We build and run our own assembly lines and pay for their repairs. Many stations lift, push, clamp or stop work over a short distance, and we need one compact pneumatic cylinder with its own guidance and a flat tool face for all of them.

1. We need 5,000 a year, at no more than €120 each.
2. Stroke 25 mm. It lifts 50 kg, centred on the tool face, at 0.5 MPa. It works facing up or sideways.
3. It runs at 500 mm/s empty and 250 mm/s with 50 kg, and stops at both ends without outside dampers, at up to 1.0 MPa.
4. The tool face takes 298 N sideways, or 13 N m about the stroke. Its free twist is at most 0.1° either way.
5. Air is filtered but not oiled, 0.1 to 1.0 MPa, proof 1.5 MPa. One cycle at 0.5 MPa uses at most 0.7 litres of free air.
6. Surroundings are dusty, -10 to 60 °C.
7. Retracted, everything fits in 165 x 75 mm, and 150 mm along the stroke. Mass is at most 4 kg.
8. Tooling fits with four M10 screws on 130 x 40 mm and two 5 mm pins 66 mm apart.
9. The unit mounts by a broad face, with M8 screws from the front or M10 from behind, on 66 x 24 mm, or with M8 T-bolts in two rows 92 mm apart. It also mounts by its rear end, with four M10 screws on 130 x 46 mm. Both faces take two 5 mm pins 66 mm apart.
10. Our rear brackets have windows 30 mm high, from 38 to 72 mm either side of centre. The unit may stand 40 mm into them.
11. Hoses join by 1/4 NPT fittings, on a broad face or a narrow side as the station needs.
12. Our end-of-stroke switches need grooves with a 5.2 mm neck and a 6.4 mm pocket, 5.5 mm deep.
13. Our fitters change the seals with hand tools, without a press.

# The design

**How big a piston**

Fifty kilograms weighs 490 N. I allow 2 kg for what moves with it, so the lift is 510 N. A 40 mm piston gives 1,257 mm² x 0.5 MPa = 628 N, which leaves 118 N for friction and acceleration: too little. A 63 mm piston with a 20 mm rod uses (3,117 + 2,803) mm² x 25 mm x 6 = 0.89 litres a cycle, over the limit. A 50 mm piston with that rod gives 982 N out and 825 N back, and sweeps 0.54 litres.

**Keeping the tool face square**

The cheapest guide is a piston rod with flats. But flats 17 mm apart on a 20 mm rod reach only 5.3 mm to either side of their middle, and 0.025 mm of play on each side there is 0.27° of twist. The same play at 55 mm is 0.03°. So I put a separate guide rod on each side of the cylinder, 110 mm apart, in the middle of the bracket's windows.

Ball bushings would run more freely, but they cost more and dislike the shocks of stopping work. The twist limit doesn't need them, so the price aim decides for plain phosphor bronze bushes. Each guide takes half the side load, 149 N, and at full stroke the tool face is 59 mm beyond the bush. In a 50 mm bush the pressure at the front edge is 149/(25 x 50) x (1 + 6 x 84/50) = 1.3 MPa. A 25 mm bush would see 4.3 MPa and let the rod tilt twice as far.

A 20 mm guide rod would carry this too. I take 25 mm because it cuts the pressure by a fifth and is 2.4 times as stiff, for 0.16 kg more per rod, which the mass limit allows. The rods are C45, ground, hard chromed and polished, 118.5 mm long. They stand 34.5 mm behind the body when retracted.

**One body for everything**

The body holds the cylinder bore, both guides and all the mountings. Milling it from a block is possible, but the four switch grooves, two T-slots and three bores all run its full length. An extrusion in 6063-T6 gives the grooves and slots without milling, and its three voids save 3,079 mm² x 69 mm x 2.7 g/cm³ = 0.57 kg of chips per body. At 5,000 a year that serves the price aim. The rear screws, 130 x 46 mm apart, settle the section at 148 x 64 mm, with 4 mm outside their threads.

The mounting holes go between the bore and the guides, at 33 mm from the centre. That leaves 3.7 mm to the bore and 2.7 mm to the bush seat. They are tapped M10 from the back, and an M8 screw still passes through the thread's core.

The bore is honed and hard anodised, so the seal runs directly on it. After the body is sawn and milled, the cylinder and guide bores are bored in one clamping, since their spacing decides whether the unit slides.

**Closing the ends**

Screwed-on covers need wall for their screws, and between the bore and the broad faces there is only 4.7 mm at the middle, with switch grooves on either side. I use turned 6061-T6 covers, each held between a cone in its seat and a DIN 472 ring. The length adds up from the rear: land 4.5, ring 2, cover 5, piston with bumpers 18.5, stroke 25, collar 7.5, ring 2, land 4.5, together 69 mm. The collar's boss passes through the front ring and holds the rod seal.

**Stopping 50 kg**

Fifty-two kilograms at 250 mm/s carries 1.6 J. At 1.0 MPa, going down, air and weight push on with another 2.2 kN. An air cushion would need length and a needle valve at each end, so I use moulded TPU bumpers on both faces of the piston. I estimate their stiffness at 4.8 kN/mm. They then give 1.4 mm, since 1.6 J + 2.2 kN x 1.4 mm is about ½ x 4.8 x 1.4². They stand 2.5 mm proud, so metal doesn't meet metal. The cover gets 6.7 kN, and the ring presses on its groove at just under 30 MPa.

The piston is 6061-T6, turned. The C45 rod is pressed into it, and its hollow end is spun over. A screw there would need a seal and a thread lock. The pull on the joint is at most 6.7 - 2.0 = 4.7 kN over the spigot's 60 mm² of tube wall, or 79 MPa.

**The plate**

The plate is S235, sawn from bright flat bar, milled and nickel plated. Aluminium would be lighter but bend three times as far, and that tilts the guides in their bushes. Its 16 mm is 7.5 mm to sink the bolt heads, 5.5 mm under them and 3 mm to locate the guide rods. The piston rod's recess is 0.28 mm wider than the rod, so the rod can find its own place before its bolt is tightened.

**Air**

Each end is served by a 1/4 NPT port on the broad face and one on the narrow side, joined by 3.5 mm drillings; the side ports are plugged at first. A pressed-in ball closes the lengthwise drilling. From each face port a slanted 4 mm drilling leads to a crescent pocket in the bore's wider end, where the piston seal doesn't run. The ports have flat floors, which leave 1.36 mm to the bush seat; an ordinary 118° drill point would leave almost nothing.

The seals, O-rings, retaining rings, screws, plugs, ball, magnet ring and label are bought. There is no wiring on the unit. Switches, hoses and valves belong to the station.

**Assembly and repair**

Ball and guide bushes are pressed in first, then the oiled felts with their snap-in acetal holders. The head cover and its ring go in from the rear; the finished piston, collar and ring go in from the front. Then comes the plate, with its guide rods only snug, and they are tightened once the bushes have aligned them. The centre bolt follows, with a spanner on the rod's flats.

For new seals the fitter first lets the air out of both ends, with the hand release where a check valve holds the load, then undoes the centre bolt, slides off the plate with its guides, takes out the front ring and pulls the piston, which brings the collar with it. The rear ring frees the head cover.

**Check against the brief**

- Price: not costed. The extruded body, plain bushes and flat-bar plate serve it, but quotes for 5,000 a year must show the €120 before release.
- Stroke: met, 25 mm.
- Lift: to be tested. Once moving, 982 N stands against 510 N. From rest the bumper covers part of the piston, and about 650 N must start the load and some 100 N of seal drag.
- Speeds and stopping: to be tested. A bumper squeezed by 35% is a wearing part. Fifty kilograms at 500 mm/s is outside the rating.
- Side load and torque: met. Greased bronze carries some 10 MPa, against 1.3 MPa at the bush's edge. The torque puts 13/0.11 = 118 N on each guide, less than the side load does. Facing sideways, the load's weight counts toward the 298 N, so 50 kg, or 490 N, needs its own support there.
- Twist: to be tested. Even 0.17 mm of play, the loosest I expect, gives 0.085/55 = 0.09°.
- Starting at 0.1 MPa: missed. I estimate 100 N of seal drag. On the way back 165 N stands against it once moving, but from rest the bumper leaves only about 99 N. The bumpers must touch the covers over less of their face; how much less has to be worked out together with their squeeze, which will grow.
- Proof pressure: to be tested. The covers see 3.2 kN, under half the stopping blow.
- Air use: met. With under 10 cm³ of dead room at each end it is at most 0.64 litres. The air brings no oil, so the seals must be greased at assembly, and how long that lasts is to be tested.
- Dust and temperature: to be tested. At 60 °C body and plate grow apart by 110 mm x 11.5 x 10⁻⁶ x 40 = 0.05 mm. A usual play of 0.05 mm per guide would just cover that, but the tightest fits would rub. The fits vary by 0.06 mm either way, so I have the guide rods ground that much smaller: the usual play is 0.11 mm, and the tightest 0.05 mm. The twist limit just has room: 2 x 55 mm x tan 0.1° = 0.19 mm of play. Looser guides leave more side load to the piston rod's bush, so it is bored wider by as much, and the rod seal must be tested with it. Felts guard only the front of the guide bushes, so the dust test must include their open rear ends.
- Size and mass: met, 148 x 64.1 x 131.5 mm with the label, and 3.2 kg.
- Tooling, mounting, windows and ports: met. The plate's threads are on 130 x 40 mm, the body's fixings on 66 x 24 and 130 x 46 mm, its T-slots 92 mm apart and all pins 66 mm. The guide rods keep between 42.5 and 67.5 mm from centre, 25 mm high, and reach 34.5 mm into the windows. Both port faces have 1/4 NPT.
- Switches: the grooves are met, with a 5.2 mm neck, a 6.4 mm pocket and 5.5 mm of depth; switching through the wall is to be tested.
- Seal change: met. Bushes do need a press, and piston and rod are one spare.

Two weak spots remain. The piston rod's bush has about as little play as the guides, so when these are loose, from their fits or from wear, it shares the side load, which shortens the rod seal's life; its share must be worked out before release. And nothing holds a lifted load when the air is vented; the station must do that, with a pilot-operated check valve screwed straight into the unit's rear port and a hand release for repairs. The buyer must still be asked to fit these.

The model below still has the first bumpers, which must change before release.

design.py (build123d, millimetres) builds the pieces and their assembly, and ends with product, the parts list, where each made piece names the folder of its shop programs. Its other words: bodies: what moves as one, the first standing still; joins: how the copies of a body hold; joints: a tree, each at 0 in the pose drawn; flexible: thin and springy; stops: copies that meet at the end of a range; cables: drawn only; order: each copy with the way it comes from, and how far; show: about six seconds of the product at work; stands: false if it is held, hung or bolted down; mounted: what a wall, door or bench holds; set: formed after fitting; carries: the load of its use; yearly: how many are made in a year; spec: the ratings, loads, sizes and flows of such a product; drives: what moves each axis; tools: tool points with their payload; tolerances: datums, sizes and fits that matter, by piece.

FILE: design.py
"""Compact guide cylinder: 50 mm bore, 25 mm stroke, plain guide bushes; retracted, standing plate up."""

import math

from build123d import *


# The axis
BORE = 50
STROKE = 25
GUIDE_X = 55
GUIDE_D, ROD_D = 25, 20  # nominal sizes of the rods
ROD_UNDER = 0.12  # the piston rod is ground this much smaller: chrome takes 0.04, its pressed bush closes 0.035, the rest is play
GUIDE_UNDER = 0.2  # the guide rods likewise: their bushes close further in the anodised seats, and body and plate grow unlike with heat
BUSH_PRESS, SPIGOT_PRESS = 0.05, 0.04  # interferences
OVERHANG = 34.5  # guide rods behind the body
GAP = 12  # between body and plate
EDGE = 0.4  # broken edges
LEAD_R, LEAD_Z, LEAD_ANGLE = 0.4, 0.7, 30  # lead-in for seals and bushes
LEAD_SLOPE = math.tan(math.radians(LEAD_ANGLE))
CARBIDE_POINT, TWIST_POINT = 140, 118  # drill points

# Threads: major diameter, pitch, tap drill
M10 = (10, 1.5, 8.5)
M12 = (12, 1.75, 10.2)
NPT_GAUGE_D, NPT_TAPER = 13.616, 1 / 16  # 1/4-18 NPT to ASME B1.20.1: major diameter at a port's mouth, and its taper
NPT = (13.55, 1.411, 11.5)  # its first full thread; the tap drill is 29/64 inch, as the shop taps none as tight as 7/16

# Body: the extruded section. The ports are on the -y face.
BODY_W, BODY_T, BODY_L = 148, 64, 69
CORNER, TIP_R, ROOT_R = 1, 0.5, 1.5
DEBURR = 0.2  # round the outline of both end faces
RIB_IN, RIB_OUT = 7.3, 17.5  # the ribs beside the switch grooves end here
CHANNELS = [  # face, from x, to x, depth, run of the flanks
    (-1, -35.5, -RIB_OUT, 3.3, 2),
    (-1, -RIB_IN, RIB_IN, 2.3, 1.5),
    (-1, 26.5, 58.5, 6, 2.5),
    (1, -27, -RIB_OUT, 3, 1.5),
    (1, -RIB_IN, RIB_IN, 2.3, 1.5),
    (1, RIB_OUT, 27, 3, 1.5),
]
GUIDE_WALL_R = 20  # the flutes follow this wall round each guide
FLUTE_Y, FLUTE_ANGLE, FLUTE_DEPTH = 17.5, 20, 8
FLUTES = [(1, -1), (1, 1), (-1, 1)]  # the third is on the port side
SWITCH_X = 12.5  # T-grooves for cylinder switches: neck 5.2, pocket 6.4
SWITCH_GROOVE = [(2.6, 0), (2.6, 0.9), (3.2, 1.6), (3.2, 4.2), (1.9, 5.5)]  # half width, depth
T_SLOT_X = 46  # T-slots for M8 bolts
T_SLOT = [(5.5, 0), (4.25, 1.25), (4.25, 4.5), (6.75, 4.5), (6.75, 12), (4.25, 12), (4.25, 13.5)]  # half width, depth
BORE_VOID, GUIDE_VOID = 48.5, 28  # as extruded

# Body: bores, from each end face
SEAT_D, SEAT_DEPTH = 52, 10.8  # it ends in a cone that stops the cover, with 0.2 of end play behind the ring
RELIEF_D, RELIEF_DEPTH = 51, 16  # the piston seal passes the air pocket unsqueezed, and then a second cone leads it into the bore
RING_LAND, RING_GROOVE_D, RING_GROOVE_W = 4.5, 55, 2.15  # land and groove to DIN 472 52 x 2
BUSH_OD, BUSH_L = 30, 50
FELT_SEAT_D, FELT_SEAT_DEPTH = 32, 6
CATCH_D, CATCH_LAND, CATCH_W = 33, 2, 1.5  # groove for the felt holder

# Body: fixings
MOUNT_X, MOUNT_Z = 33, (21, 45)
MOUNT_D, MOUNT_CBORE_D, MOUNT_CBORE_DEPTH = 8.6, 14, 9  # for ISO 4762 M8
MOUNT_THREAD = 20  # M10 from the back
REAR_X, REAR_Y, REAR_THREAD, REAR_DRILL = 65, 23, 22, 24.5  # M10
DOWEL_D, DOWEL_SLOT, DOWEL_DEPTH, DOWEL_DRILL = 5, 6, 8, (4.8, 9)  # hole and slot for ISO 8734 5 mm pins
BODY_DOWEL_D, PLATE_DOWEL_D = DOWEL_D + 0.03, DOWEL_D + 0.02  # H7 once anodised or plated
DOWEL_Z = sum(MOUNT_Z) / 2

# Body: air
PORT_X, PORT_Z = -47, (11, 55)  # extend, retract
SIDE_PORT_Y, SIDE_PORT_Z = -22, (35, 57)
PORT_THREAD, PORT_DRILL = 13.6, 15.8  # 10 of full thread (L1 + L3) and the tap's lead of 2.5 pitches; a flat floor spares the guide bore
AIR_D = 3.5
RISER_X = -44  # the side ports' drillings end here; a lengthwise one joins the two extend ports
FEED_D, FEED_ANGLE, FEED_L = 4, 36, 38.5  # a drilling slants in through each face port's mouth to an air pocket
FEED_X, FEED_INSET = PORT_X - 4, 12.5  # where its axis meets the port face; from the nearer end
POCKET_D, POCKET_X, POCKET_INSET, POCKET_W = 25, -17.5, 11, 4  # a crescent in the relief's wall at each end
BALL_D, BALL_SEAT_D, BALL_SEAT_DEPTH, BALL_Z = 4, 3.97, 3, 2.15  # the ball stops on the seat's floor, clear of the port's thread
LABEL_W, LABEL_H, LABEL_T, LABEL_X, LABEL_Z = 26, 16, 0.1, -59, 35

# Plate
PLATE_W, PLATE_T, PLATE_H = 146, 60, 16
TOOL_X, TOOL_Y = 65, 20  # M10 through
CBORE_D, CBORE_DEPTH = 26, 7.5
GUIDE_RECESS, GUIDE_BOLT_HOLE = 3, 13.5
ROD_RECESS_D, ROD_RECESS, CENTRE_BOLT_HOLE = 20.2, 2, 11

# Covers: collar and head cover
COVER_D, FLANGE_T = 51.9, 5
RING_T = 2  # DIN 472
COVER_CHAMFER = (COVER_D - RELIEF_D) / 2 / LEAD_SLOPE  # on the inner edge only: a reversed cover stands proud, and its ring won't go in
BOSS_D, COLLAR_BOSS_H = 34, RING_LAND + RING_T
HEAD_BOSS_H = 3
GASKET_ID, GASKET_CORD = 49, 1.5  # metric O-ring
GASKET_ROOT_D, GASKET_GROOVE_W = 49.6, 2
SPIGOT_D, SPIGOT_L = 44, 2.5  # air passes round it
ROD_BUSH_OD, ROD_BUSH_L = 23, 6.5  # it only centres the rod in its seal: the guides take the side loads
ROD_BUSH_BORE = ROD_D + 0.06  # wider, to match the play that the guides need against the heat
COLLAR_BORE = 21
WIPER_D, WIPER_LAND = 23, 1.5
ROD_SEAL_D, ROD_SEAL_GROOVE_W, ROD_SEAL_H = 28, 5, 4.5
COLLAR_L = SPIGOT_L + FLANGE_T + COLLAR_BOSS_H

# Piston
PISTON_D, PISTON_T = 49.8, 10.5  # its rear land centres it in the bore before the seal arrives
HUB_D, HUB_LIP_D, HUB_H, HUB_NECK = 26, 27.2, 1.5, 0.8  # the bumpers snap over these
MAGNET_ID, MAGNET_OD, MAGNET_W, MAGNET_GROOVE_W, MAGNET_Z, MAGNET_GAP = 41, 49, 3, 3.15, 2.8, 1
PISTON_SEAL_ID, PISTON_SEAL_GROOVE_W, PISTON_SEAL_Z = 42, 3.15, 7.35
PISTON_SEAL_OD, PISTON_SEAL_W, PISTON_SEAL_WAIST = 50.6, 2.6, 1.6  # free size: squeezed lightly, so that it runs on 0.1 MPa
PISTON_BORE, RIVET_FLARE = 14, 2
CUP_D, CUP_DEPTH, CUP_FLARE = 11, 2.5, 1  # the spigot's end is hollow, and its rim is spun outward
PISTON_L = PISTON_T + 2 * HUB_H
BUMPER_OD, BUMPER_ID, BUMPER_T, BUMPER_LIP_T = 42, 28, 4, 0.7  # they stand 2.5 proud of the hubs
NOTCH_W, NOTCH_DEPTH, NOTCHES = 4, 1, 4  # air reaches the piston's middle

# Guides
GREASE_D, GREASE_W, GREASE_Z = 26, 2, (12, 36)
FELT_ID, FELT_T, FELT_SQUEEZE = 24.5, 3, 0.5  # free sizes: it hugs the rod
HOLDER_OD, HOLDER_ID, HOLDER_H = 31.9, 26, 3
HOLDER_GAP = 3.5  # the ring closes by about 2.5 of this as its barb goes in
BARB_D, BARB_TIP_D, BARB_H, BARB_LAND = 32.8, 31.4, 1.5, 0.25
GATE_FLAT_X = 15.4  # from the holder's axis: a gate scar of 0.5 on this flat stays inside the ring's diameter

# Heights in the assembly
BODY_Z = OVERHANG
FRONT_Z = BODY_Z + BODY_L
PLATE_Z = FRONT_Z + GAP
HEAD_FACE_Z = BODY_Z + RING_LAND + RING_T + FLANGE_T
COLLAR_Z = FRONT_Z - COLLAR_L
PISTON_Z = HEAD_FACE_Z + BUMPER_T - HUB_H
FELT_Z = FRONT_Z - FELT_SEAT_DEPTH
BOLT_Z = PLATE_Z + PLATE_H - CBORE_DEPTH

# Rods and bolts
GUIDE_L, GUIDE_CHAMFER = PLATE_Z + GUIDE_RECESS, 1
GUIDE_THREAD, GUIDE_DRILL = 23, 27
ROD_L = PLATE_Z + ROD_RECESS - PISTON_Z
ROD_THREAD, ROD_DRILL = 17, 21
FLATS_AF, FLATS_L, RAMP_ANGLE = 17, 9.5, 30  # for a 17 mm spanner
GUIDE_BOLT = (12, 25, 18, 7, 8, 5)  # DIN 7984: thread, length, head, its height, key, socket depth
CENTRE_BOLT = (10, 20, 16, 6, 7, 4.5)  # DIN 7984
PLUG_L, PLUG_KEY, PLUG_SOCKET = 8, 6.35, 5  # flush at 1.5 turns past hand-tight

UP = (Align.CENTER, Align.CENTER, Align.MIN)
DOWN = (Align.CENTER, Align.CENTER, Align.MAX)
GUIDES = [(-GUIDE_X, 0), (GUIDE_X, 0)]
MOUNTS = [(x, z) for x in (-MOUNT_X, MOUNT_X) for z in MOUNT_Z]
FEED_Z = (FEED_INSET, BODY_L - FEED_INSET)


def half_section(*points):
    """A face of (radius, z) corners, to revolve about z."""
    with BuildSketch(Plane.XZ) as profile:
        Polygon(*points, align=None)
    return profile.sketch


def drilled(d, depth, point=CARBIDE_POINT):
    """The room of a blind hole with its drill point, down from z = 0."""
    cone = d / 2 / math.tan(math.radians(point / 2))
    with BuildPart() as hole:
        revolve(half_section((0, 0), (d / 2, 0), (d / 2, -depth), (0, -depth - cone)), Axis.Z)
    return hole.part


def tapped(thread, length, depth=0):
    """The room of a countersunk thread, down from z = 0, in a tap drill's hole of that depth."""
    r = thread[0] / 2
    with BuildPart() as hole:
        revolve(half_section((0, 0), (r + EDGE, 0), (r, -EDGE), (r, -length), (0, -length)), Axis.Z)
        if depth:
            add(drilled(thread[2], depth))
    return hole.part


def npt_radius(depth):
    """Half the pipe thread's major diameter, that far inside a port."""
    return (NPT_GAUGE_D - NPT_TAPER * depth) / 2


def pipe_port():
    """The room of a countersunk 1/4 NPT port, down from z = 0."""
    core = NPT[2] / 2
    with BuildPart() as port:
        revolve(half_section((0, 0), (npt_radius(0) + EDGE, 0), (npt_radius(EDGE), -EDGE), (npt_radius(PORT_THREAD), -PORT_THREAD),
                             (core, -PORT_THREAD), (core, -PORT_DRILL), (0, -PORT_DRILL)), Axis.Z)
    return port.part


def dowel_seats(d):
    """The room of a reamed hole and a short slot, down from z = 0."""
    r = d / 2
    with BuildPart() as seats:
        with BuildSketch():
            with Locations((-MOUNT_X, 0)):
                Circle(r)
            with Locations((MOUNT_X, 0)):
                SlotOverall(DOWEL_SLOT, d)
        extrude(amount=-DOWEL_DEPTH)
        with Locations((-MOUNT_X, 0)):
            add(drilled(*DOWEL_DRILL))
            Cone(r, r + EDGE, EDGE, align=DOWN)
    return seats.part


def body_section():
    """The extrusion: channels, flutes, switch grooves, T-slots and three voids."""
    side, face = BODY_W / 2, BODY_T / 2
    flute_root = FLUTE_Y - FLUTE_DEPTH * math.tan(math.radians(FLUTE_ANGLE))
    floors = [(x, s * (face - depth)) for s, x0, x1, depth, run in CHANNELS for x in (x0 + run, x1 - run)]
    grooves = [(x, s, SWITCH_GROOVE) for x in (-SWITCH_X, SWITCH_X) for s in (-1, 1)] + [(x, 1, T_SLOT) for x in (-T_SLOT_X, T_SLOT_X)]

    def is_root(v):
        in_flute = abs(math.hypot(abs(v.X) - GUIDE_X, v.Y) - GUIDE_WALL_R) < 1e-3 and flute_root < abs(v.Y) < FLUTE_Y
        return in_flute or any(math.dist((v.X, v.Y), corner) < 1e-3 for corner in floors)

    with BuildSketch() as section:
        Rectangle(BODY_W, BODY_T)
        chamfer(section.vertices(), CORNER)
        for sx, sy in FLUTES:
            flute = [(side - FLUTE_DEPTH, 0), (side, 0), (side, FLUTE_Y), (side - FLUTE_DEPTH, flute_root)]
            Polygon(*[(sx * x, sy * y) for x, y in flute], align=None, mode=Mode.SUBTRACT)
        with Locations(*GUIDES):
            Circle(GUIDE_WALL_R)
        Rectangle(BODY_W, BODY_T, mode=Mode.INTERSECT)
        for s, x0, x1, depth, run in CHANNELS:
            Polygon((x0, s * face), (x0 + run, s * (face - depth)), (x1 - run, s * (face - depth)), (x1, s * face), align=None, mode=Mode.SUBTRACT)
        for x, s, half in grooves:
            both = half + [(-w, depth) for w, depth in reversed(half)]
            Polygon(*[(x + w, s * (face - depth)) for w, depth in both], align=None, mode=Mode.SUBTRACT)
        fillet([v for v in section.vertices() if not is_root(v)], TIP_R)
        fillet([v for v in section.vertices() if is_root(v)], ROOT_R)
        Circle(BORE_VOID / 2, mode=Mode.SUBTRACT)
        with Locations(*GUIDES):
            Circle(GUIDE_VOID / 2, mode=Mode.SUBTRACT)
    return section.sketch


def make_body():
    """Rear face on z = 0."""
    port_face = Plane((0, -BODY_T / 2, 0), (1, 0, 0), (0, -1, 0))
    back_face = Plane((0, BODY_T / 2, 0), (-1, 0, 0), (0, 1, 0))
    port_side = Plane((-BODY_W / 2, SIDE_PORT_Y, 0), (0, -1, 0), (-1, 0, 0))
    rear_face = Plane((0, 0, 0), (1, 0, 0), (0, 0, -1))
    seat, relief, groove, past_ring = SEAT_D / 2, RELIEF_D / 2, RING_GROOVE_D / 2, RING_LAND + RING_GROOVE_W
    bore_end = [(0, 0), (seat + LEAD_R, 0), (seat, LEAD_Z), (seat, RING_LAND), (groove, RING_LAND),
                (groove, past_ring), (seat + LEAD_R, past_ring), (seat, past_ring + LEAD_Z),
                (seat, SEAT_DEPTH), (relief, SEAT_DEPTH + (seat - relief) / LEAD_SLOPE),
                (relief, RELIEF_DEPTH), (BORE / 2, RELIEF_DEPTH + (relief - BORE / 2) / LEAD_SLOPE)]
    felt, bush = FELT_SEAT_D / 2, BUSH_OD / 2
    guide_seat = [(0, 0), (felt + LEAD_R, 0), (felt, LEAD_Z), (felt, CATCH_LAND), (CATCH_D / 2, CATCH_LAND),
                  (CATCH_D / 2, CATCH_LAND + CATCH_W), (felt, CATCH_LAND + CATCH_W), (felt, FELT_SEAT_DEPTH),
                  (bush + LEAD_R / 2, FELT_SEAT_DEPTH), (bush, FELT_SEAT_DEPTH + LEAD_Z / 2),
                  (bush, FELT_SEAT_DEPTH + BUSH_L), (0, FELT_SEAT_DEPTH + BUSH_L)]
    with BuildPart() as body:
        extrude(body_section(), BODY_L)
        chamfer([edge for end in body.faces().filter_by(Axis.Z) for edge in end.outer_wire().edges()], DEBURR)
        # cylinder bore with both cover seats, and the guide seats
        revolve(half_section(*bore_end, *[(r, BODY_L - depth) for r, depth in reversed(bore_end)]), Axis.Z, mode=Mode.SUBTRACT)
        guide_room = revolve(half_section(*[(r, BODY_L - depth) for r, depth in guide_seat]), Axis.Z, mode=Mode.PRIVATE)
        with Locations(*GUIDES):
            add(guide_room, mode=Mode.SUBTRACT)
        # through fixings and face ports
        with Locations(port_face):
            with Locations(*MOUNTS):
                CounterBoreHole(MOUNT_D / 2, MOUNT_CBORE_D / 2, MOUNT_CBORE_DEPTH)
                with Locations((0, 0, -MOUNT_CBORE_DEPTH)):
                    Cone(MOUNT_D / 2, MOUNT_D / 2 + EDGE, EDGE, align=DOWN, mode=Mode.SUBTRACT)
            with Locations(*[(PORT_X, z) for z in PORT_Z]):
                add(pipe_port(), mode=Mode.SUBTRACT)
        # threads and dowel seats of the back and the rear
        with Locations(back_face):
            with Locations(*MOUNTS):
                add(tapped(M10, MOUNT_THREAD), mode=Mode.SUBTRACT)
            with Locations((0, DOWEL_Z)):
                add(dowel_seats(BODY_DOWEL_D), mode=Mode.SUBTRACT)
        with Locations(rear_face):
            add(dowel_seats(BODY_DOWEL_D), mode=Mode.SUBTRACT)
            with GridLocations(2 * REAR_X, 2 * REAR_Y, 2, 2):
                add(tapped(M10, REAR_THREAD, REAR_DRILL), mode=Mode.SUBTRACT)
        # side ports and air drillings
        with Locations(port_side):
            with Locations(*[(0, z) for z in SIDE_PORT_Z]):
                add(pipe_port(), mode=Mode.SUBTRACT)
                add(drilled(AIR_D, BODY_W / 2 + RISER_X, TWIST_POINT), mode=Mode.SUBTRACT)
        with Locations(rear_face.shift_origin((RISER_X, SIDE_PORT_Y, 0))):
            add(drilled(AIR_D, SIDE_PORT_Z[0] + AIR_D, TWIST_POINT), mode=Mode.SUBTRACT)
            add(drilled(BALL_SEAT_D, BALL_SEAT_DEPTH, TWIST_POINT), mode=Mode.SUBTRACT)
        # from the face ports into the cylinder
        with Locations(port_face):
            with Locations(*[Location((FEED_X, z), (0, -FEED_ANGLE, 0)) for z in FEED_Z]):
                add(drilled(FEED_D, FEED_L), mode=Mode.SUBTRACT)
        with Locations(*[(POCKET_X, 0, z) for z in (POCKET_INSET, BODY_L - POCKET_INSET - POCKET_W)]):
            Cylinder(POCKET_D / 2, POCKET_W, align=UP, mode=Mode.SUBTRACT)
    return body.part


def make_plate():
    """Underside on z = 0."""
    with BuildPart() as plate:
        Box(PLATE_W, PLATE_T, PLATE_H, align=UP)
        chamfer(plate.edges().filter_by(Axis.Z), EDGE)
        with Locations((0, 0, PLATE_H)):
            with Locations(*GUIDES):
                CounterBoreHole(GUIDE_BOLT_HOLE / 2, CBORE_D / 2, CBORE_DEPTH)
            CounterBoreHole(CENTRE_BOLT_HOLE / 2, CBORE_D / 2, CBORE_DEPTH)
            with GridLocations(2 * TOOL_X, 2 * TOOL_Y, 2, 2):
                Hole(M10[0] / 2)
        # recesses that locate the three rods
        with Locations(*GUIDES):
            Cylinder(GUIDE_D / 2, GUIDE_RECESS, align=UP, mode=Mode.SUBTRACT)
        Cylinder(ROD_RECESS_D / 2, ROD_RECESS, align=UP, mode=Mode.SUBTRACT)
        levels = plate.edges().group_by(Axis.Z)
        chamfer(levels[0] + levels[-1], EDGE)
        with Locations((0, 0, PLATE_H)):
            add(dowel_seats(PLATE_DOWEL_D), mode=Mode.SUBTRACT)
    return plate.part


def make_guide_rod():
    with BuildPart() as rod:
        Cylinder((GUIDE_D - GUIDE_UNDER) / 2, GUIDE_L, align=UP)
        chamfer(rod.edges().filter_by(GeomType.CIRCLE), GUIDE_CHAMFER)
        with Locations((0, 0, GUIDE_L)):
            add(tapped(M12, GUIDE_THREAD, GUIDE_DRILL), mode=Mode.SUBTRACT)
    return rod.part


def rivet_stock():
    """How far the spigot's rim stands out of the piston before it is spun into the countersink."""
    r, cup = (PISTON_BORE + SPIGOT_PRESS) / 2, CUP_D / 2
    head, mouth, chamfered = RIVET_FLARE**2 * (r + RIVET_FLARE / 3), CUP_FLARE**2 * (cup + CUP_FLARE / 3), EDGE**2 * (r - EDGE / 3)
    return round((head - mouth + chamfered) / (r**2 - cup**2), 1)


def make_piston_rod(riveted=True):
    """Riveted end on z = 0; before riveting the spigot's rim is a straight tube, and longer."""
    r, spigot, head = (ROD_D - ROD_UNDER) / 2, (PISTON_BORE + SPIGOT_PRESS) / 2, PISTON_BORE / 2 + RIVET_FLARE
    flat, ramp_z, cup = FLATS_AF / 2, ROD_L - FLATS_L, CUP_D / 2
    if riveted:
        rim = [(spigot, RIVET_FLARE), (head, SPIGOT_PRESS / 2), (head, 0), (cup + CUP_FLARE, 0), (cup, CUP_FLARE)]
    else:
        rim = [(spigot, EDGE - rivet_stock()), (spigot - EDGE, -rivet_stock()), (cup, -rivet_stock())]
    floor = [(cup, CUP_DEPTH), (0, CUP_DEPTH + cup / math.tan(math.radians(CARBIDE_POINT / 2)))]
    with BuildPart() as rod:
        revolve(half_section((0, ROD_L), (r - LEAD_R, ROD_L), (r, ROD_L - LEAD_Z), (r, PISTON_L), (spigot, PISTON_L), *rim, *floor), Axis.Z)
        with Locations((0, 0, ROD_L)):
            add(tapped(M10, ROD_THREAD, ROD_DRILL), mode=Mode.SUBTRACT)
        # spanner flats; their ramps spare the rod seal's lips as the collar goes on
        with BuildSketch(Plane.XZ):
            Polygon((flat, ROD_L), (flat, ramp_z), (ROD_D / 2, ramp_z - (ROD_D / 2 - flat) / math.tan(math.radians(RAMP_ANGLE))), (ROD_D / 2, ROD_L), align=None)
            mirror(about=Plane.YZ)
        extrude(amount=ROD_D, both=True, mode=Mode.SUBTRACT)
    return rod.part


def ring_room(inner_d, outer_d, z, width):
    """The section of a plain ring or groove."""
    return half_section((inner_d / 2, z), (outer_d / 2, z), (outer_d / 2, z + width), (inner_d / 2, z + width))


def make_piston():
    """Rear hub's face on z = 0."""
    r, bore, lip, top = PISTON_D / 2, PISTON_BORE / 2, HUB_LIP_D / 2, HUB_H + PISTON_T
    with BuildPart() as piston:
        revolve(half_section(
            (bore + RIVET_FLARE, 0), (lip - EDGE, 0), (lip, EDGE), (lip, HUB_H), (r - EDGE, HUB_H), (r, HUB_H + EDGE),
            (r, top - EDGE), (r - EDGE, top), (lip, top),
            (lip, PISTON_L - EDGE), (lip - EDGE, PISTON_L), (bore + EDGE, PISTON_L), (bore, PISTON_L - EDGE), (bore, RIVET_FLARE)), Axis.Z)
        revolve(ring_room(MAGNET_ID, BORE, MAGNET_Z, MAGNET_GROOVE_W), Axis.Z, mode=Mode.SUBTRACT)
        revolve(ring_room(PISTON_SEAL_ID, BORE, PISTON_SEAL_Z, PISTON_SEAL_GROOVE_W), Axis.Z, mode=Mode.SUBTRACT)
        for z in (HUB_H - HUB_NECK, top):
            revolve(ring_room(HUB_D, BUMPER_ID, z, HUB_NECK), Axis.Z, mode=Mode.SUBTRACT)
    return piston.part


def make_collar():
    """Inner face on z = 0."""
    r, spigot, boss, top = COVER_D / 2, SPIGOT_D / 2, BOSS_D / 2, SPIGOT_L + FLANGE_T
    seat, wiper = ROD_BUSH_OD / 2, WIPER_D / 2
    with BuildPart() as collar:
        revolve(half_section(
            (seat + LEAD_R, 0), (spigot - EDGE, 0), (spigot, EDGE), (spigot, SPIGOT_L), (RELIEF_D / 2, SPIGOT_L), (r, SPIGOT_L + COVER_CHAMFER),
            (r, top), (boss, top), (boss, COLLAR_L - EDGE), (boss - EDGE, COLLAR_L), (wiper + EDGE, COLLAR_L), (wiper, COLLAR_L - EDGE),
            (wiper, COLLAR_L - WIPER_LAND), (COLLAR_BORE / 2, COLLAR_L - WIPER_LAND), (COLLAR_BORE / 2, ROD_BUSH_L),
            (seat, ROD_BUSH_L), (seat, LEAD_Z)), Axis.Z)
        # grooves for the gasket and the rod seal
        revolve(ring_room(GASKET_ROOT_D, SEAT_D, SPIGOT_L + (FLANGE_T - GASKET_GROOVE_W) / 2, GASKET_GROOVE_W), Axis.Z, mode=Mode.SUBTRACT)
        revolve(ring_room(ROD_D, ROD_SEAL_D, COLLAR_L - WIPER_LAND - ROD_SEAL_GROOVE_W, ROD_SEAL_GROOVE_W), Axis.Z, mode=Mode.SUBTRACT)
    return collar.part


def make_head_cover():
    """Inner face on z = 0, boss downward."""
    r, boss, end = COVER_D / 2, BOSS_D / 2, -FLANGE_T - HEAD_BOSS_H
    with BuildPart() as cover:
        revolve(half_section((0, 0), (RELIEF_D / 2, 0), (r, -COVER_CHAMFER), (r, -FLANGE_T), (boss, -FLANGE_T),
                             (boss, end + EDGE), (boss - EDGE, end), (0, end)), Axis.Z)
        revolve(ring_room(GASKET_ROOT_D, SEAT_D, -(FLANGE_T + GASKET_GROOVE_W) / 2, GASKET_GROOVE_W), Axis.Z, mode=Mode.SUBTRACT)
    return cover.part


def bush_section(bore, seat, length):
    """A press-in bush with its edges broken."""
    r, outer = bore / 2, (seat + BUSH_PRESS) / 2
    return half_section((r + EDGE, 0), (outer - EDGE, 0), (outer, EDGE), (outer, length - EDGE),
                        (outer - EDGE, length), (r + EDGE, length), (r, length - EDGE), (r, EDGE))


def make_guide_bush():
    """One long plain bearing with two grease grooves."""
    with BuildPart() as bush:
        revolve(bush_section(GUIDE_D, BUSH_OD, BUSH_L), Axis.Z)
        for z in GREASE_Z:
            revolve(ring_room(ROD_D, GREASE_D, z, GREASE_W), Axis.Z, mode=Mode.SUBTRACT)
    return bush.part


def make_rod_bush():
    """The piston rod's bearing in the collar."""
    with BuildPart() as bush:
        revolve(bush_section(ROD_BUSH_BORE, ROD_BUSH_OD, ROD_BUSH_L), Axis.Z)
    return bush.part


def make_bumper():
    """Seat on z = 0; its thin inner lip lies in the neck of the piston's hub."""
    with BuildPart() as bumper:
        Cylinder(BUMPER_OD / 2, BUMPER_T, align=UP)
        with Locations((0, 0, BUMPER_T)):
            CounterBoreHole(HUB_D / 2, BUMPER_ID / 2, BUMPER_T - BUMPER_LIP_T)
            with PolarLocations((BUMPER_OD + BUMPER_ID) / 4, NOTCHES, start_angle=45):
                Box(BUMPER_OD - BUMPER_ID, NOTCH_W, NOTCH_DEPTH, align=DOWN, mode=Mode.SUBTRACT)
    return bumper.part


def make_felt():
    """Oiled."""
    with BuildPart() as felt:
        Cylinder(FELT_SEAT_D / 2, FELT_T, align=UP)
        Hole(FELT_ID / 2)
    return felt.part


def make_felt_holder():
    """A split ring, its gap toward -x; its barb snaps into the guide bore's groove."""
    r, bore, barb = HOLDER_OD / 2, HOLDER_ID / 2, BARB_D / 2
    with BuildPart() as holder:
        revolve(half_section((bore, 0), (BARB_TIP_D / 2, 0), (barb, BARB_H - BARB_LAND), (barb, BARB_H), (r, BARB_H),
                             (r, HOLDER_H), (bore + EDGE, HOLDER_H), (bore, HOLDER_H - EDGE)), Axis.Z)
        with Locations((-r, 0)):
            Box(r, HOLDER_GAP, HOLDER_H, align=UP, mode=Mode.SUBTRACT)
        # flat for the mould's gate, opposite the gap
        split(bisect_by=Plane.YZ.offset(GATE_FLAT_X), keep=Keep.BOTTOM)
    return holder.part


def make_piston_seal():
    """Bought: a slim two-way seal with two round beads and a soft waist, at its free height."""
    hollow = (PISTON_SEAL_W - PISTON_SEAL_WAIST) / 2
    with BuildPart() as seal:
        with BuildSketch(Plane.XZ):
            with Locations(((PISTON_SEAL_OD + PISTON_SEAL_ID) / 4, 0)):
                SlotOverall((PISTON_SEAL_OD - PISTON_SEAL_ID) / 2, PISTON_SEAL_W)
                with GridLocations(0, PISTON_SEAL_W + hollow, 1, 2):
                    Circle(1.5 * hollow, mode=Mode.SUBTRACT)
        revolve(axis=Axis.Z)
    return seal.part


def make_rod_seal():
    """Bought: a U-cup with a wiper, lips toward z = 0 and at their free size."""
    r, outer, h = ROD_D / 2, ROD_SEAL_D / 2, ROD_SEAL_H
    with BuildPart() as seal:
        revolve(half_section((r - 0.4, 0.6), (r + 0.2, 0), (r + 1, 0), ((r + outer) / 2, h / 2), (outer - 1, 0), (outer - 0.2, 0),
                             (outer + 0.3, 0.6), (outer, h / 2), (outer, h), (r + 1.3, h), (r + 1, h + 0.8), (r + 0.3, h + 1.4),
                             (r - 0.2, h + 1.1), (r + 0.3, h), (r + 0.3, h / 2)), Axis.Z)
    return seal.part


def make_gasket():
    """Bought: O-ring."""
    with BuildPart() as gasket:
        Torus((GASKET_ID + GASKET_CORD) / 2, GASKET_CORD / 2)
    return gasket.part


def make_magnet():
    """Bought: a flexible split ring, magnetised along its axis."""
    with BuildPart() as magnet:
        Cylinder(MAGNET_OD / 2, MAGNET_W, align=UP)
        Hole(MAGNET_ID / 2)
        with Locations((MAGNET_OD / 2, 0)):
            Box(MAGNET_OD / 2, MAGNET_GAP, MAGNET_W, align=UP, mode=Mode.SUBTRACT)
    return magnet.part


def make_retaining_ring():
    """Bought: DIN 472 52 x 2 as it sits in its groove, its gap toward -x."""
    r, back, offset, lug_r, lug_at, lug_angle, eye, gap = RING_GROOVE_D / 2, 4.7, 1.1, 3.3, 23.5, 22, 2.5, 12
    with BuildPart() as ring:
        with BuildSketch():
            Circle(r)
            with Locations((-offset, 0)):
                Circle(r - back + offset, mode=Mode.SUBTRACT)
            with PolarLocations(lug_at, 2, 180 - lug_angle, 2 * lug_angle, endpoint=True):
                Circle(lug_r)
                Circle(eye / 2, mode=Mode.SUBTRACT)
            with Locations((-r, 0)):
                Rectangle(r, gap, mode=Mode.SUBTRACT)
        extrude(amount=RING_T)
    return ring.part


def low_head_screw(d, length, head, height, key, socket):
    """DIN 7984, bearing face on z = 0."""
    with BuildPart() as screw:
        Cylinder(head / 2, height, align=UP)
        Cylinder(d / 2, length, align=DOWN)
        rims = screw.edges().filter_by(GeomType.CIRCLE).group_by(Axis.Z)
        chamfer(rims[0] + rims[-1], d / 20)
        with BuildSketch(Plane.XY.offset(height)):
            RegularPolygon(key / 2, 6, major_radius=False)
        extrude(amount=-socket, mode=Mode.SUBTRACT)
    return screw.part


def make_guide_bolt():
    return low_head_screw(*GUIDE_BOLT)


def make_centre_bolt():
    return low_head_screw(*CENTRE_BOLT)


def make_port_plug():
    """Bought: a taper plug as it sits in its port, outer face on z = 0."""
    with BuildPart() as plug:
        Cone(npt_radius(PLUG_L), npt_radius(0), PLUG_L, align=DOWN)
        chamfer(plug.edges().filter_by(GeomType.CIRCLE), EDGE)
        with BuildSketch():
            RegularPolygon(PLUG_KEY / 2, 6, major_radius=False)
        extrude(amount=-PLUG_SOCKET, mode=Mode.SUBTRACT)
    return plug.part


def make_sealing_ball():
    """Bought."""
    with BuildPart() as ball:
        Sphere(BALL_D / 2)
    return ball.part


def make_label():
    """Bought: the blank rating label."""
    with BuildPart() as label:
        with BuildSketch():
            RectangleRounded(LABEL_W, LABEL_H, TIP_R)
        extrude(amount=LABEL_T)
    return label.part


if __name__ == "__main__":
    guide_rod, guide_bolt, guide_bush = make_guide_rod(), make_guide_bolt(), make_guide_bush()
    felt, felt_holder, bumper = make_felt(), make_felt_holder(), make_bumper()
    gasket, retaining_ring, port_plug = make_gasket(), make_retaining_ring(), make_port_plug()
    assembly = Compound(children=[
        Location((0, 0, BODY_Z)) * make_body(),  # Body-1
        Location((RISER_X, SIDE_PORT_Y, BODY_Z + BALL_Z)) * make_sealing_ball(),  # Sealing ball-1
        *[Location((-BODY_W / 2, SIDE_PORT_Y, BODY_Z + z), (0, -90, 0)) * port_plug for z in SIDE_PORT_Z],  # Port plug
        Location((LABEL_X, -BODY_T / 2, BODY_Z + LABEL_Z), (90, 0, 0)) * make_label(),  # Label-1
        *[Location((x, y, FELT_Z - BUSH_L)) * guide_bush for x, y in GUIDES],  # Guide bush
        *[Location((x, y, FELT_Z)) * felt for x, y in GUIDES],  # Felt
        *[Location((x, y, FELT_Z + FELT_T - FELT_SQUEEZE), (0, 0, -90)) * felt_holder for x, y in GUIDES],  # Felt holder
        Location((0, 0, HEAD_FACE_Z)) * make_head_cover(),  # Head cover-1
        Location((0, 0, HEAD_FACE_Z - FLANGE_T / 2)) * gasket,  # Gasket-1
        Location((0, 0, BODY_Z + RING_LAND)) * retaining_ring,  # Retaining ring-1
        Location((0, 0, COLLAR_Z)) * make_collar(),  # Collar-1
        Location((0, 0, COLLAR_Z)) * make_rod_bush(),  # Rod bush-1
        Location((0, 0, FRONT_Z - WIPER_LAND - ROD_SEAL_H)) * make_rod_seal(),  # Rod seal-1
        Location((0, 0, COLLAR_Z + SPIGOT_L + FLANGE_T / 2)) * gasket,  # Gasket-2
        Location((0, 0, FRONT_Z - RING_LAND - RING_T)) * retaining_ring,  # Retaining ring-2
        Location((0, 0, PISTON_Z)) * make_piston(),  # Piston-1
        Location((0, 0, PISTON_Z)) * make_piston_rod(),  # Piston rod-1
        Location((0, 0, PISTON_Z + MAGNET_Z)) * make_magnet(),  # Magnet-1
        Location((0, 0, PISTON_Z + PISTON_SEAL_Z + PISTON_SEAL_GROOVE_W / 2)) * make_piston_seal(),  # Piston seal-1
        Location((0, 0, PISTON_Z + HUB_H), (180, 0, 0)) * bumper,  # Bumper-1
        Location((0, 0, PISTON_Z + HUB_H + PISTON_T)) * bumper,  # Bumper-2
        Location((0, 0, PLATE_Z)) * make_plate(),  # Plate-1
        *[Location((x, y, 0)) * guide_rod for x, y in GUIDES],  # Guide rod
        *[Location((x, y, BOLT_Z)) * guide_bolt for x, y in GUIDES],  # Guide bolt
        Location((0, 0, BOLT_Z)) * make_centre_bolt(),  # Centre bolt-1
    ])

# Ratings: air at 0.5 MPa as a rule, 1.0 MPa at most
RATED_MPA, MOST_MPA = 0.5, 1.0
PAYLOAD_KG, SIDE_LOAD, TWIST_NM = 50, 298, 13
# The top speed is for the bare plate; with the full payload the host throttles it to 250 mm/s, which is 1.6 J.
# At 1.0 MPa a bumper (about 4.8 kN/mm) then gives 1.4 of its 2.5 mm, and passes this blow to its cover and ring.
BLOW_N = 6700
PAYLOAD_N = round(9.8 * PAYLOAD_KG)
PUSH_AREA = math.pi * BORE**2 / 4
PLATE_FACE = [0, 0, PLATE_Z + PLATE_H]
ABOVE, BELOW = [0, 0, 1], [0, 0, -1]


def male_thread(thread, length):
    return [{"male": True, "d": thread[0], "pitch": thread[1], "from": [0, 0, 0], "to": [0, 0, -length]}]


def band(d, z, size):
    """The tolerance of a round face about the piece's axis."""
    return {"at": [d / 2, 0, z], "size": size}


product = {
    "name": "Compact guide cylinder, 50 mm bore, 25 mm stroke",
    "yearly": 5000,
    "pieces": {
        "Body": {"folder": "body", "material": "aluminium 6063-T6", "finish": "anodised aluminium"},
        "Plate": {"folder": "plate", "material": "mild steel S235", "finish": "#756c5c matte nickel"},
        "Guide rod": {"folder": "guide_rod", "material": "steel C45", "finish": "chrome"},
        "Piston rod": {"folder": "piston_rod", "material": "steel C45", "finish": "chrome", "set": True},
        "Piston": {"folder": "piston", "material": "aluminium 6061-T6", "finish": "aluminium"},
        "Collar": {"folder": "collar", "material": "aluminium 6061-T6", "finish": "aluminium"},
        "Head cover": {"folder": "head_cover", "material": "aluminium 6061-T6", "finish": "aluminium"},
        "Guide bush": {"folder": "guide_bush", "material": "phosphor bronze", "finish": "bronze"},
        "Rod bush": {"folder": "rod_bush", "material": "phosphor bronze", "finish": "bronze"},
        "Bumper": {"folder": "bumper", "material": "TPU", "finish": "#c9a24a plastic"},
        "Felt": {"folder": "felt", "material": "felt", "finish": "felt"},
        "Felt holder": {"folder": "felt_holder", "material": "acetal (POM)", "finish": "black plastic"},
        "Piston seal": {"bought": "NBR two-way low-friction pneumatic piston seal 50 x 42 x 2.6", "material": "rubber NBR", "finish": "black rubber"},
        "Rod seal": {"bought": "NBR pneumatic rod lip seal with wiper 20 x 28 x 4.5", "material": "rubber NBR", "finish": "black rubber"},
        "Gasket": {"bought": "ORING 49x1.5", "material": "rubber NBR"},
        "Magnet": {"bought": "flexible NBR-bonded ferrite magnet ring 49 x 41 x 3, split", "material": "rubber NBR", "finish": "#4a3b34 plastic", "grams": 6},  # the rubber is filled with ferrite
        "Retaining ring": {"bought": "DIN 472 internal retaining ring for a bore, 52 x 2", "material": "spring steel", "finish": "blackened steel", "flexible": True},
        "Guide bolt": {"bought": "DIN 7984 low head socket screw M12 x 25 with thread-locking patch", "material": "bolt steel 23MnB4", "finish": "nickel", "threads": male_thread(M12, GUIDE_BOLT[1])},
        "Centre bolt": {"bought": "DIN 7984 low head socket screw M10 x 20 with thread-locking patch", "material": "bolt steel 23MnB4", "finish": "nickel", "threads": male_thread(M10, CENTRE_BOLT[1])},
        "Port plug": {"bought": "hex socket plug 1/4 NPT with thread sealant", "material": "cold-heading steel C10C", "finish": "nickel", "threads": male_thread(NPT, PLUG_L)},
        "Sealing ball": {"bought": f"BALL {BALL_D}"},
        "Label": {"bought": "self-adhesive silver polyester label 26 x 16", "material": "PET", "finish": "#a9a9ab plastic"},
    },
    "bodies": {
        "body": ["Body-1"],
        "slide": ["Plate-1", "Guide rod-1", "Guide rod-2", "Guide bolt-1", "Guide bolt-2", "Centre bolt-1",
                  "Piston rod-1", "Piston-1", "Piston seal-1", "Magnet-1", "Bumper-1", "Bumper-2"],
    },
    "joins": [
        ["Sealing ball-1", "Body-1", "press"],
        ["Guide bush-1", "Body-1", "press"], ["Guide bush-2", "Body-1", "press"],
        ["Felt holder-1", "Body-1", "snap"], ["Felt holder-2", "Body-1", "snap"],
        ["Rod bush-1", "Collar-1", "press"],
        ["Piston rod-1", "Piston-1", "stake"],  # pressed in, which seals it, and then its hollow end is spun over
        ["Bumper-1", "Piston-1", "snap"], ["Bumper-2", "Piston-1", "snap"],
        ["Label-1", "Body-1", "glue"],
    ],
    # Interference and play are in the sizes, so the bands of these fits lie evenly about them
    "tolerances": {
        "Guide bush": {"features": [band(BUSH_OD + BUSH_PRESS, BUSH_L / 2, "js7"), *[band(GUIDE_D, z, "JS7") for z in (1, BUSH_L / 2, BUSH_L - 1)]]},
        "Rod bush": {"features": [band(ROD_BUSH_OD + BUSH_PRESS, ROD_BUSH_L / 2, "js7"), band(ROD_BUSH_BORE, ROD_BUSH_L / 2, "JS7")]},
        "Collar": {"features": [band(ROD_BUSH_OD, ROD_BUSH_L / 2, "JS7")]},
        "Piston rod": {"features": [band(PISTON_BORE + SPIGOT_PRESS, PISTON_L / 2, "js7")]},
        "Piston": {"features": [band(PISTON_BORE, PISTON_L / 2, "JS7")]},
    },
    "joints": [{"name": "stroke", "type": "slide", "on": "body", "moves": "slide", "at": [0, 0, FRONT_Z], "axis": ABOVE, "range": [0, STROKE]}],
    "stops": [
        {"joint": "stroke", "at": 0, "between": ["Bumper-1", "Head cover-1"]},
        {"joint": "stroke", "at": STROKE, "between": ["Bumper-2", "Collar-1"]},
    ],
    # These are the pushing forces; pulling, the rod takes away 16% of the area, which leaves 825 N and 1649 N
    "drives": [{"joint": "stroke", "by": ["Body-1", "Piston-1"], "rated": round(PUSH_AREA * RATED_MPA), "peak": round(PUSH_AREA * MOST_MPA), "speed": 500, "brake": False}],
    "tools": [{"on": "Plate-1", "at": PLATE_FACE, "payload_kg": PAYLOAD_KG}],
    # Supply: air only, from the host's 5/2 valve; the rear port extends, the front port retracts.
    # There is no electric part: switches, their leads and the dump valve belong to the host machine.
    "cables": [],
    "order": [
        {"put": ["Body-1"]},
        {"put": ["Sealing ball-1"], "from": BELOW, "travel": 10},
        {"put": ["Guide bush-1", "Guide bush-2"], "from": ABOVE, "travel": 60},
        {"put": ["Felt-1", "Felt-2"], "from": ABOVE, "travel": 10},
        {"put": ["Felt holder-1", "Felt holder-2"], "from": ABOVE, "travel": 10},
        {"group": "head", "steps": [{"put": ["Head cover-1"]}, {"put": ["Gasket-1"], "from": ABOVE, "travel": 10}]},
        {"put": ["@head"], "from": BELOW, "travel": 15},
        {"put": ["Retaining ring-1"], "from": BELOW, "travel": 10},
        {"group": "piston", "steps": [
            {"put": ["Piston-1"]},
            {"put": ["Piston rod-1"], "from": ABOVE, "travel": 20},
            {"put": ["Magnet-1"], "from": BELOW, "travel": 12},
            {"put": ["Piston seal-1"], "from": ABOVE, "travel": 70},
            {"put": ["Bumper-1"], "from": BELOW, "travel": 10},
            {"put": ["Bumper-2"], "from": ABOVE, "travel": 65}]},
        {"put": ["@piston"], "from": ABOVE, "travel": 65},
        {"group": "collar", "steps": [
            {"put": ["Collar-1"]},
            {"put": ["Rod bush-1"], "from": BELOW, "travel": 15},
            {"put": ["Rod seal-1"], "from": ABOVE, "travel": 10},
            {"put": ["Gasket-2"], "from": BELOW, "travel": 15}]},
        {"put": ["@collar"], "from": ABOVE, "travel": 35},
        {"put": ["Retaining ring-2"], "from": ABOVE, "travel": 20},
        {"group": "guides", "steps": [
            {"put": ["Plate-1"]},
            {"put": ["Guide rod-1", "Guide rod-2"], "from": BELOW, "travel": 10},
            {"put": ["Guide bolt-1", "Guide bolt-2"], "from": ABOVE, "travel": 35}]},
        # the guide bolts are only snug so far, and are tightened once the bushes have aligned the rods
        {"put": ["@guides"], "from": ABOVE, "travel": 110},
        {"put": ["Centre bolt-1"], "from": ABOVE, "travel": 30},
        {"put": ["Port plug-1", "Port plug-2"], "from": [-1, 0, 0], "travel": 12},
        {"put": ["Label-1"], "from": [0, -1, 0], "travel": 5},
    ],
    "show": [
        {"move": {"stroke": STROKE}, "seconds": 1.5}, {"move": {"stroke": STROKE}, "seconds": 0.6}, {"move": {"stroke": 0}, "seconds": 1.5},
        {"move": {"stroke": STROKE}, "seconds": 0.6}, {"move": {"stroke": 0}, "seconds": 0.6},
        {"move": {"stroke": STROKE}, "seconds": 0.6}, {"move": {"stroke": 0}, "seconds": 0.6},
    ],
    "carries": [
        {"on": ["Plate-1"], "newtons": PAYLOAD_N},
        {"on": ["Plate-1"], "newtons": SIDE_LOAD, "way": [0, 1, 0]},
    ],
    "stands": False,
    "mounted": ["Body-1"],
    "spec": {
        "size": [BODY_W, BODY_T, PLATE_Z + PLATE_H],
        "grams": 3400,
        "mates": [["Body-1", "1/4 NPT"], ["Body-1", "M10"], ["Plate-1", "M10"]],
        "loads": [{"in": "Body-1", "bar": 10 * MOST_MPA},
                  {"on": "Plate-1", "newtons": 1000 * TWIST_NM / TOOL_X, "way": [0, 1, 0], "at": [TOOL_X, 0, PLATE_Z + PLATE_H]},
                  {"on": "Head cover-1", "newtons": BLOW_N, "way": BELOW}, {"on": "Collar-1", "newtons": BLOW_N, "way": ABOVE}],
        "work": [{"drive": "stroke", "by": "fluid", "out": "stroke", "travel": STROKE, "newtons": PAYLOAD_N, "rated": round(PUSH_AREA * RATED_MPA)}],
        "flows": [
            {"of": "air", "bar": 10 * MOST_MPA, "in": [PORT_X, 2 - BODY_T / 2, BODY_Z + PORT_Z[0]], "out": [0, (BORE + BUMPER_OD) / 4, HEAD_FACE_Z + BUMPER_T / 2], "bore": 3},
            {"of": "air", "bar": 10 * MOST_MPA, "in": [PORT_X, 2 - BODY_T / 2, BODY_Z + PORT_Z[1]], "out": [0, (BORE + BUMPER_OD) / 4, COLLAR_Z - BUMPER_T / 2], "bore": 3},
        ],
    },
}
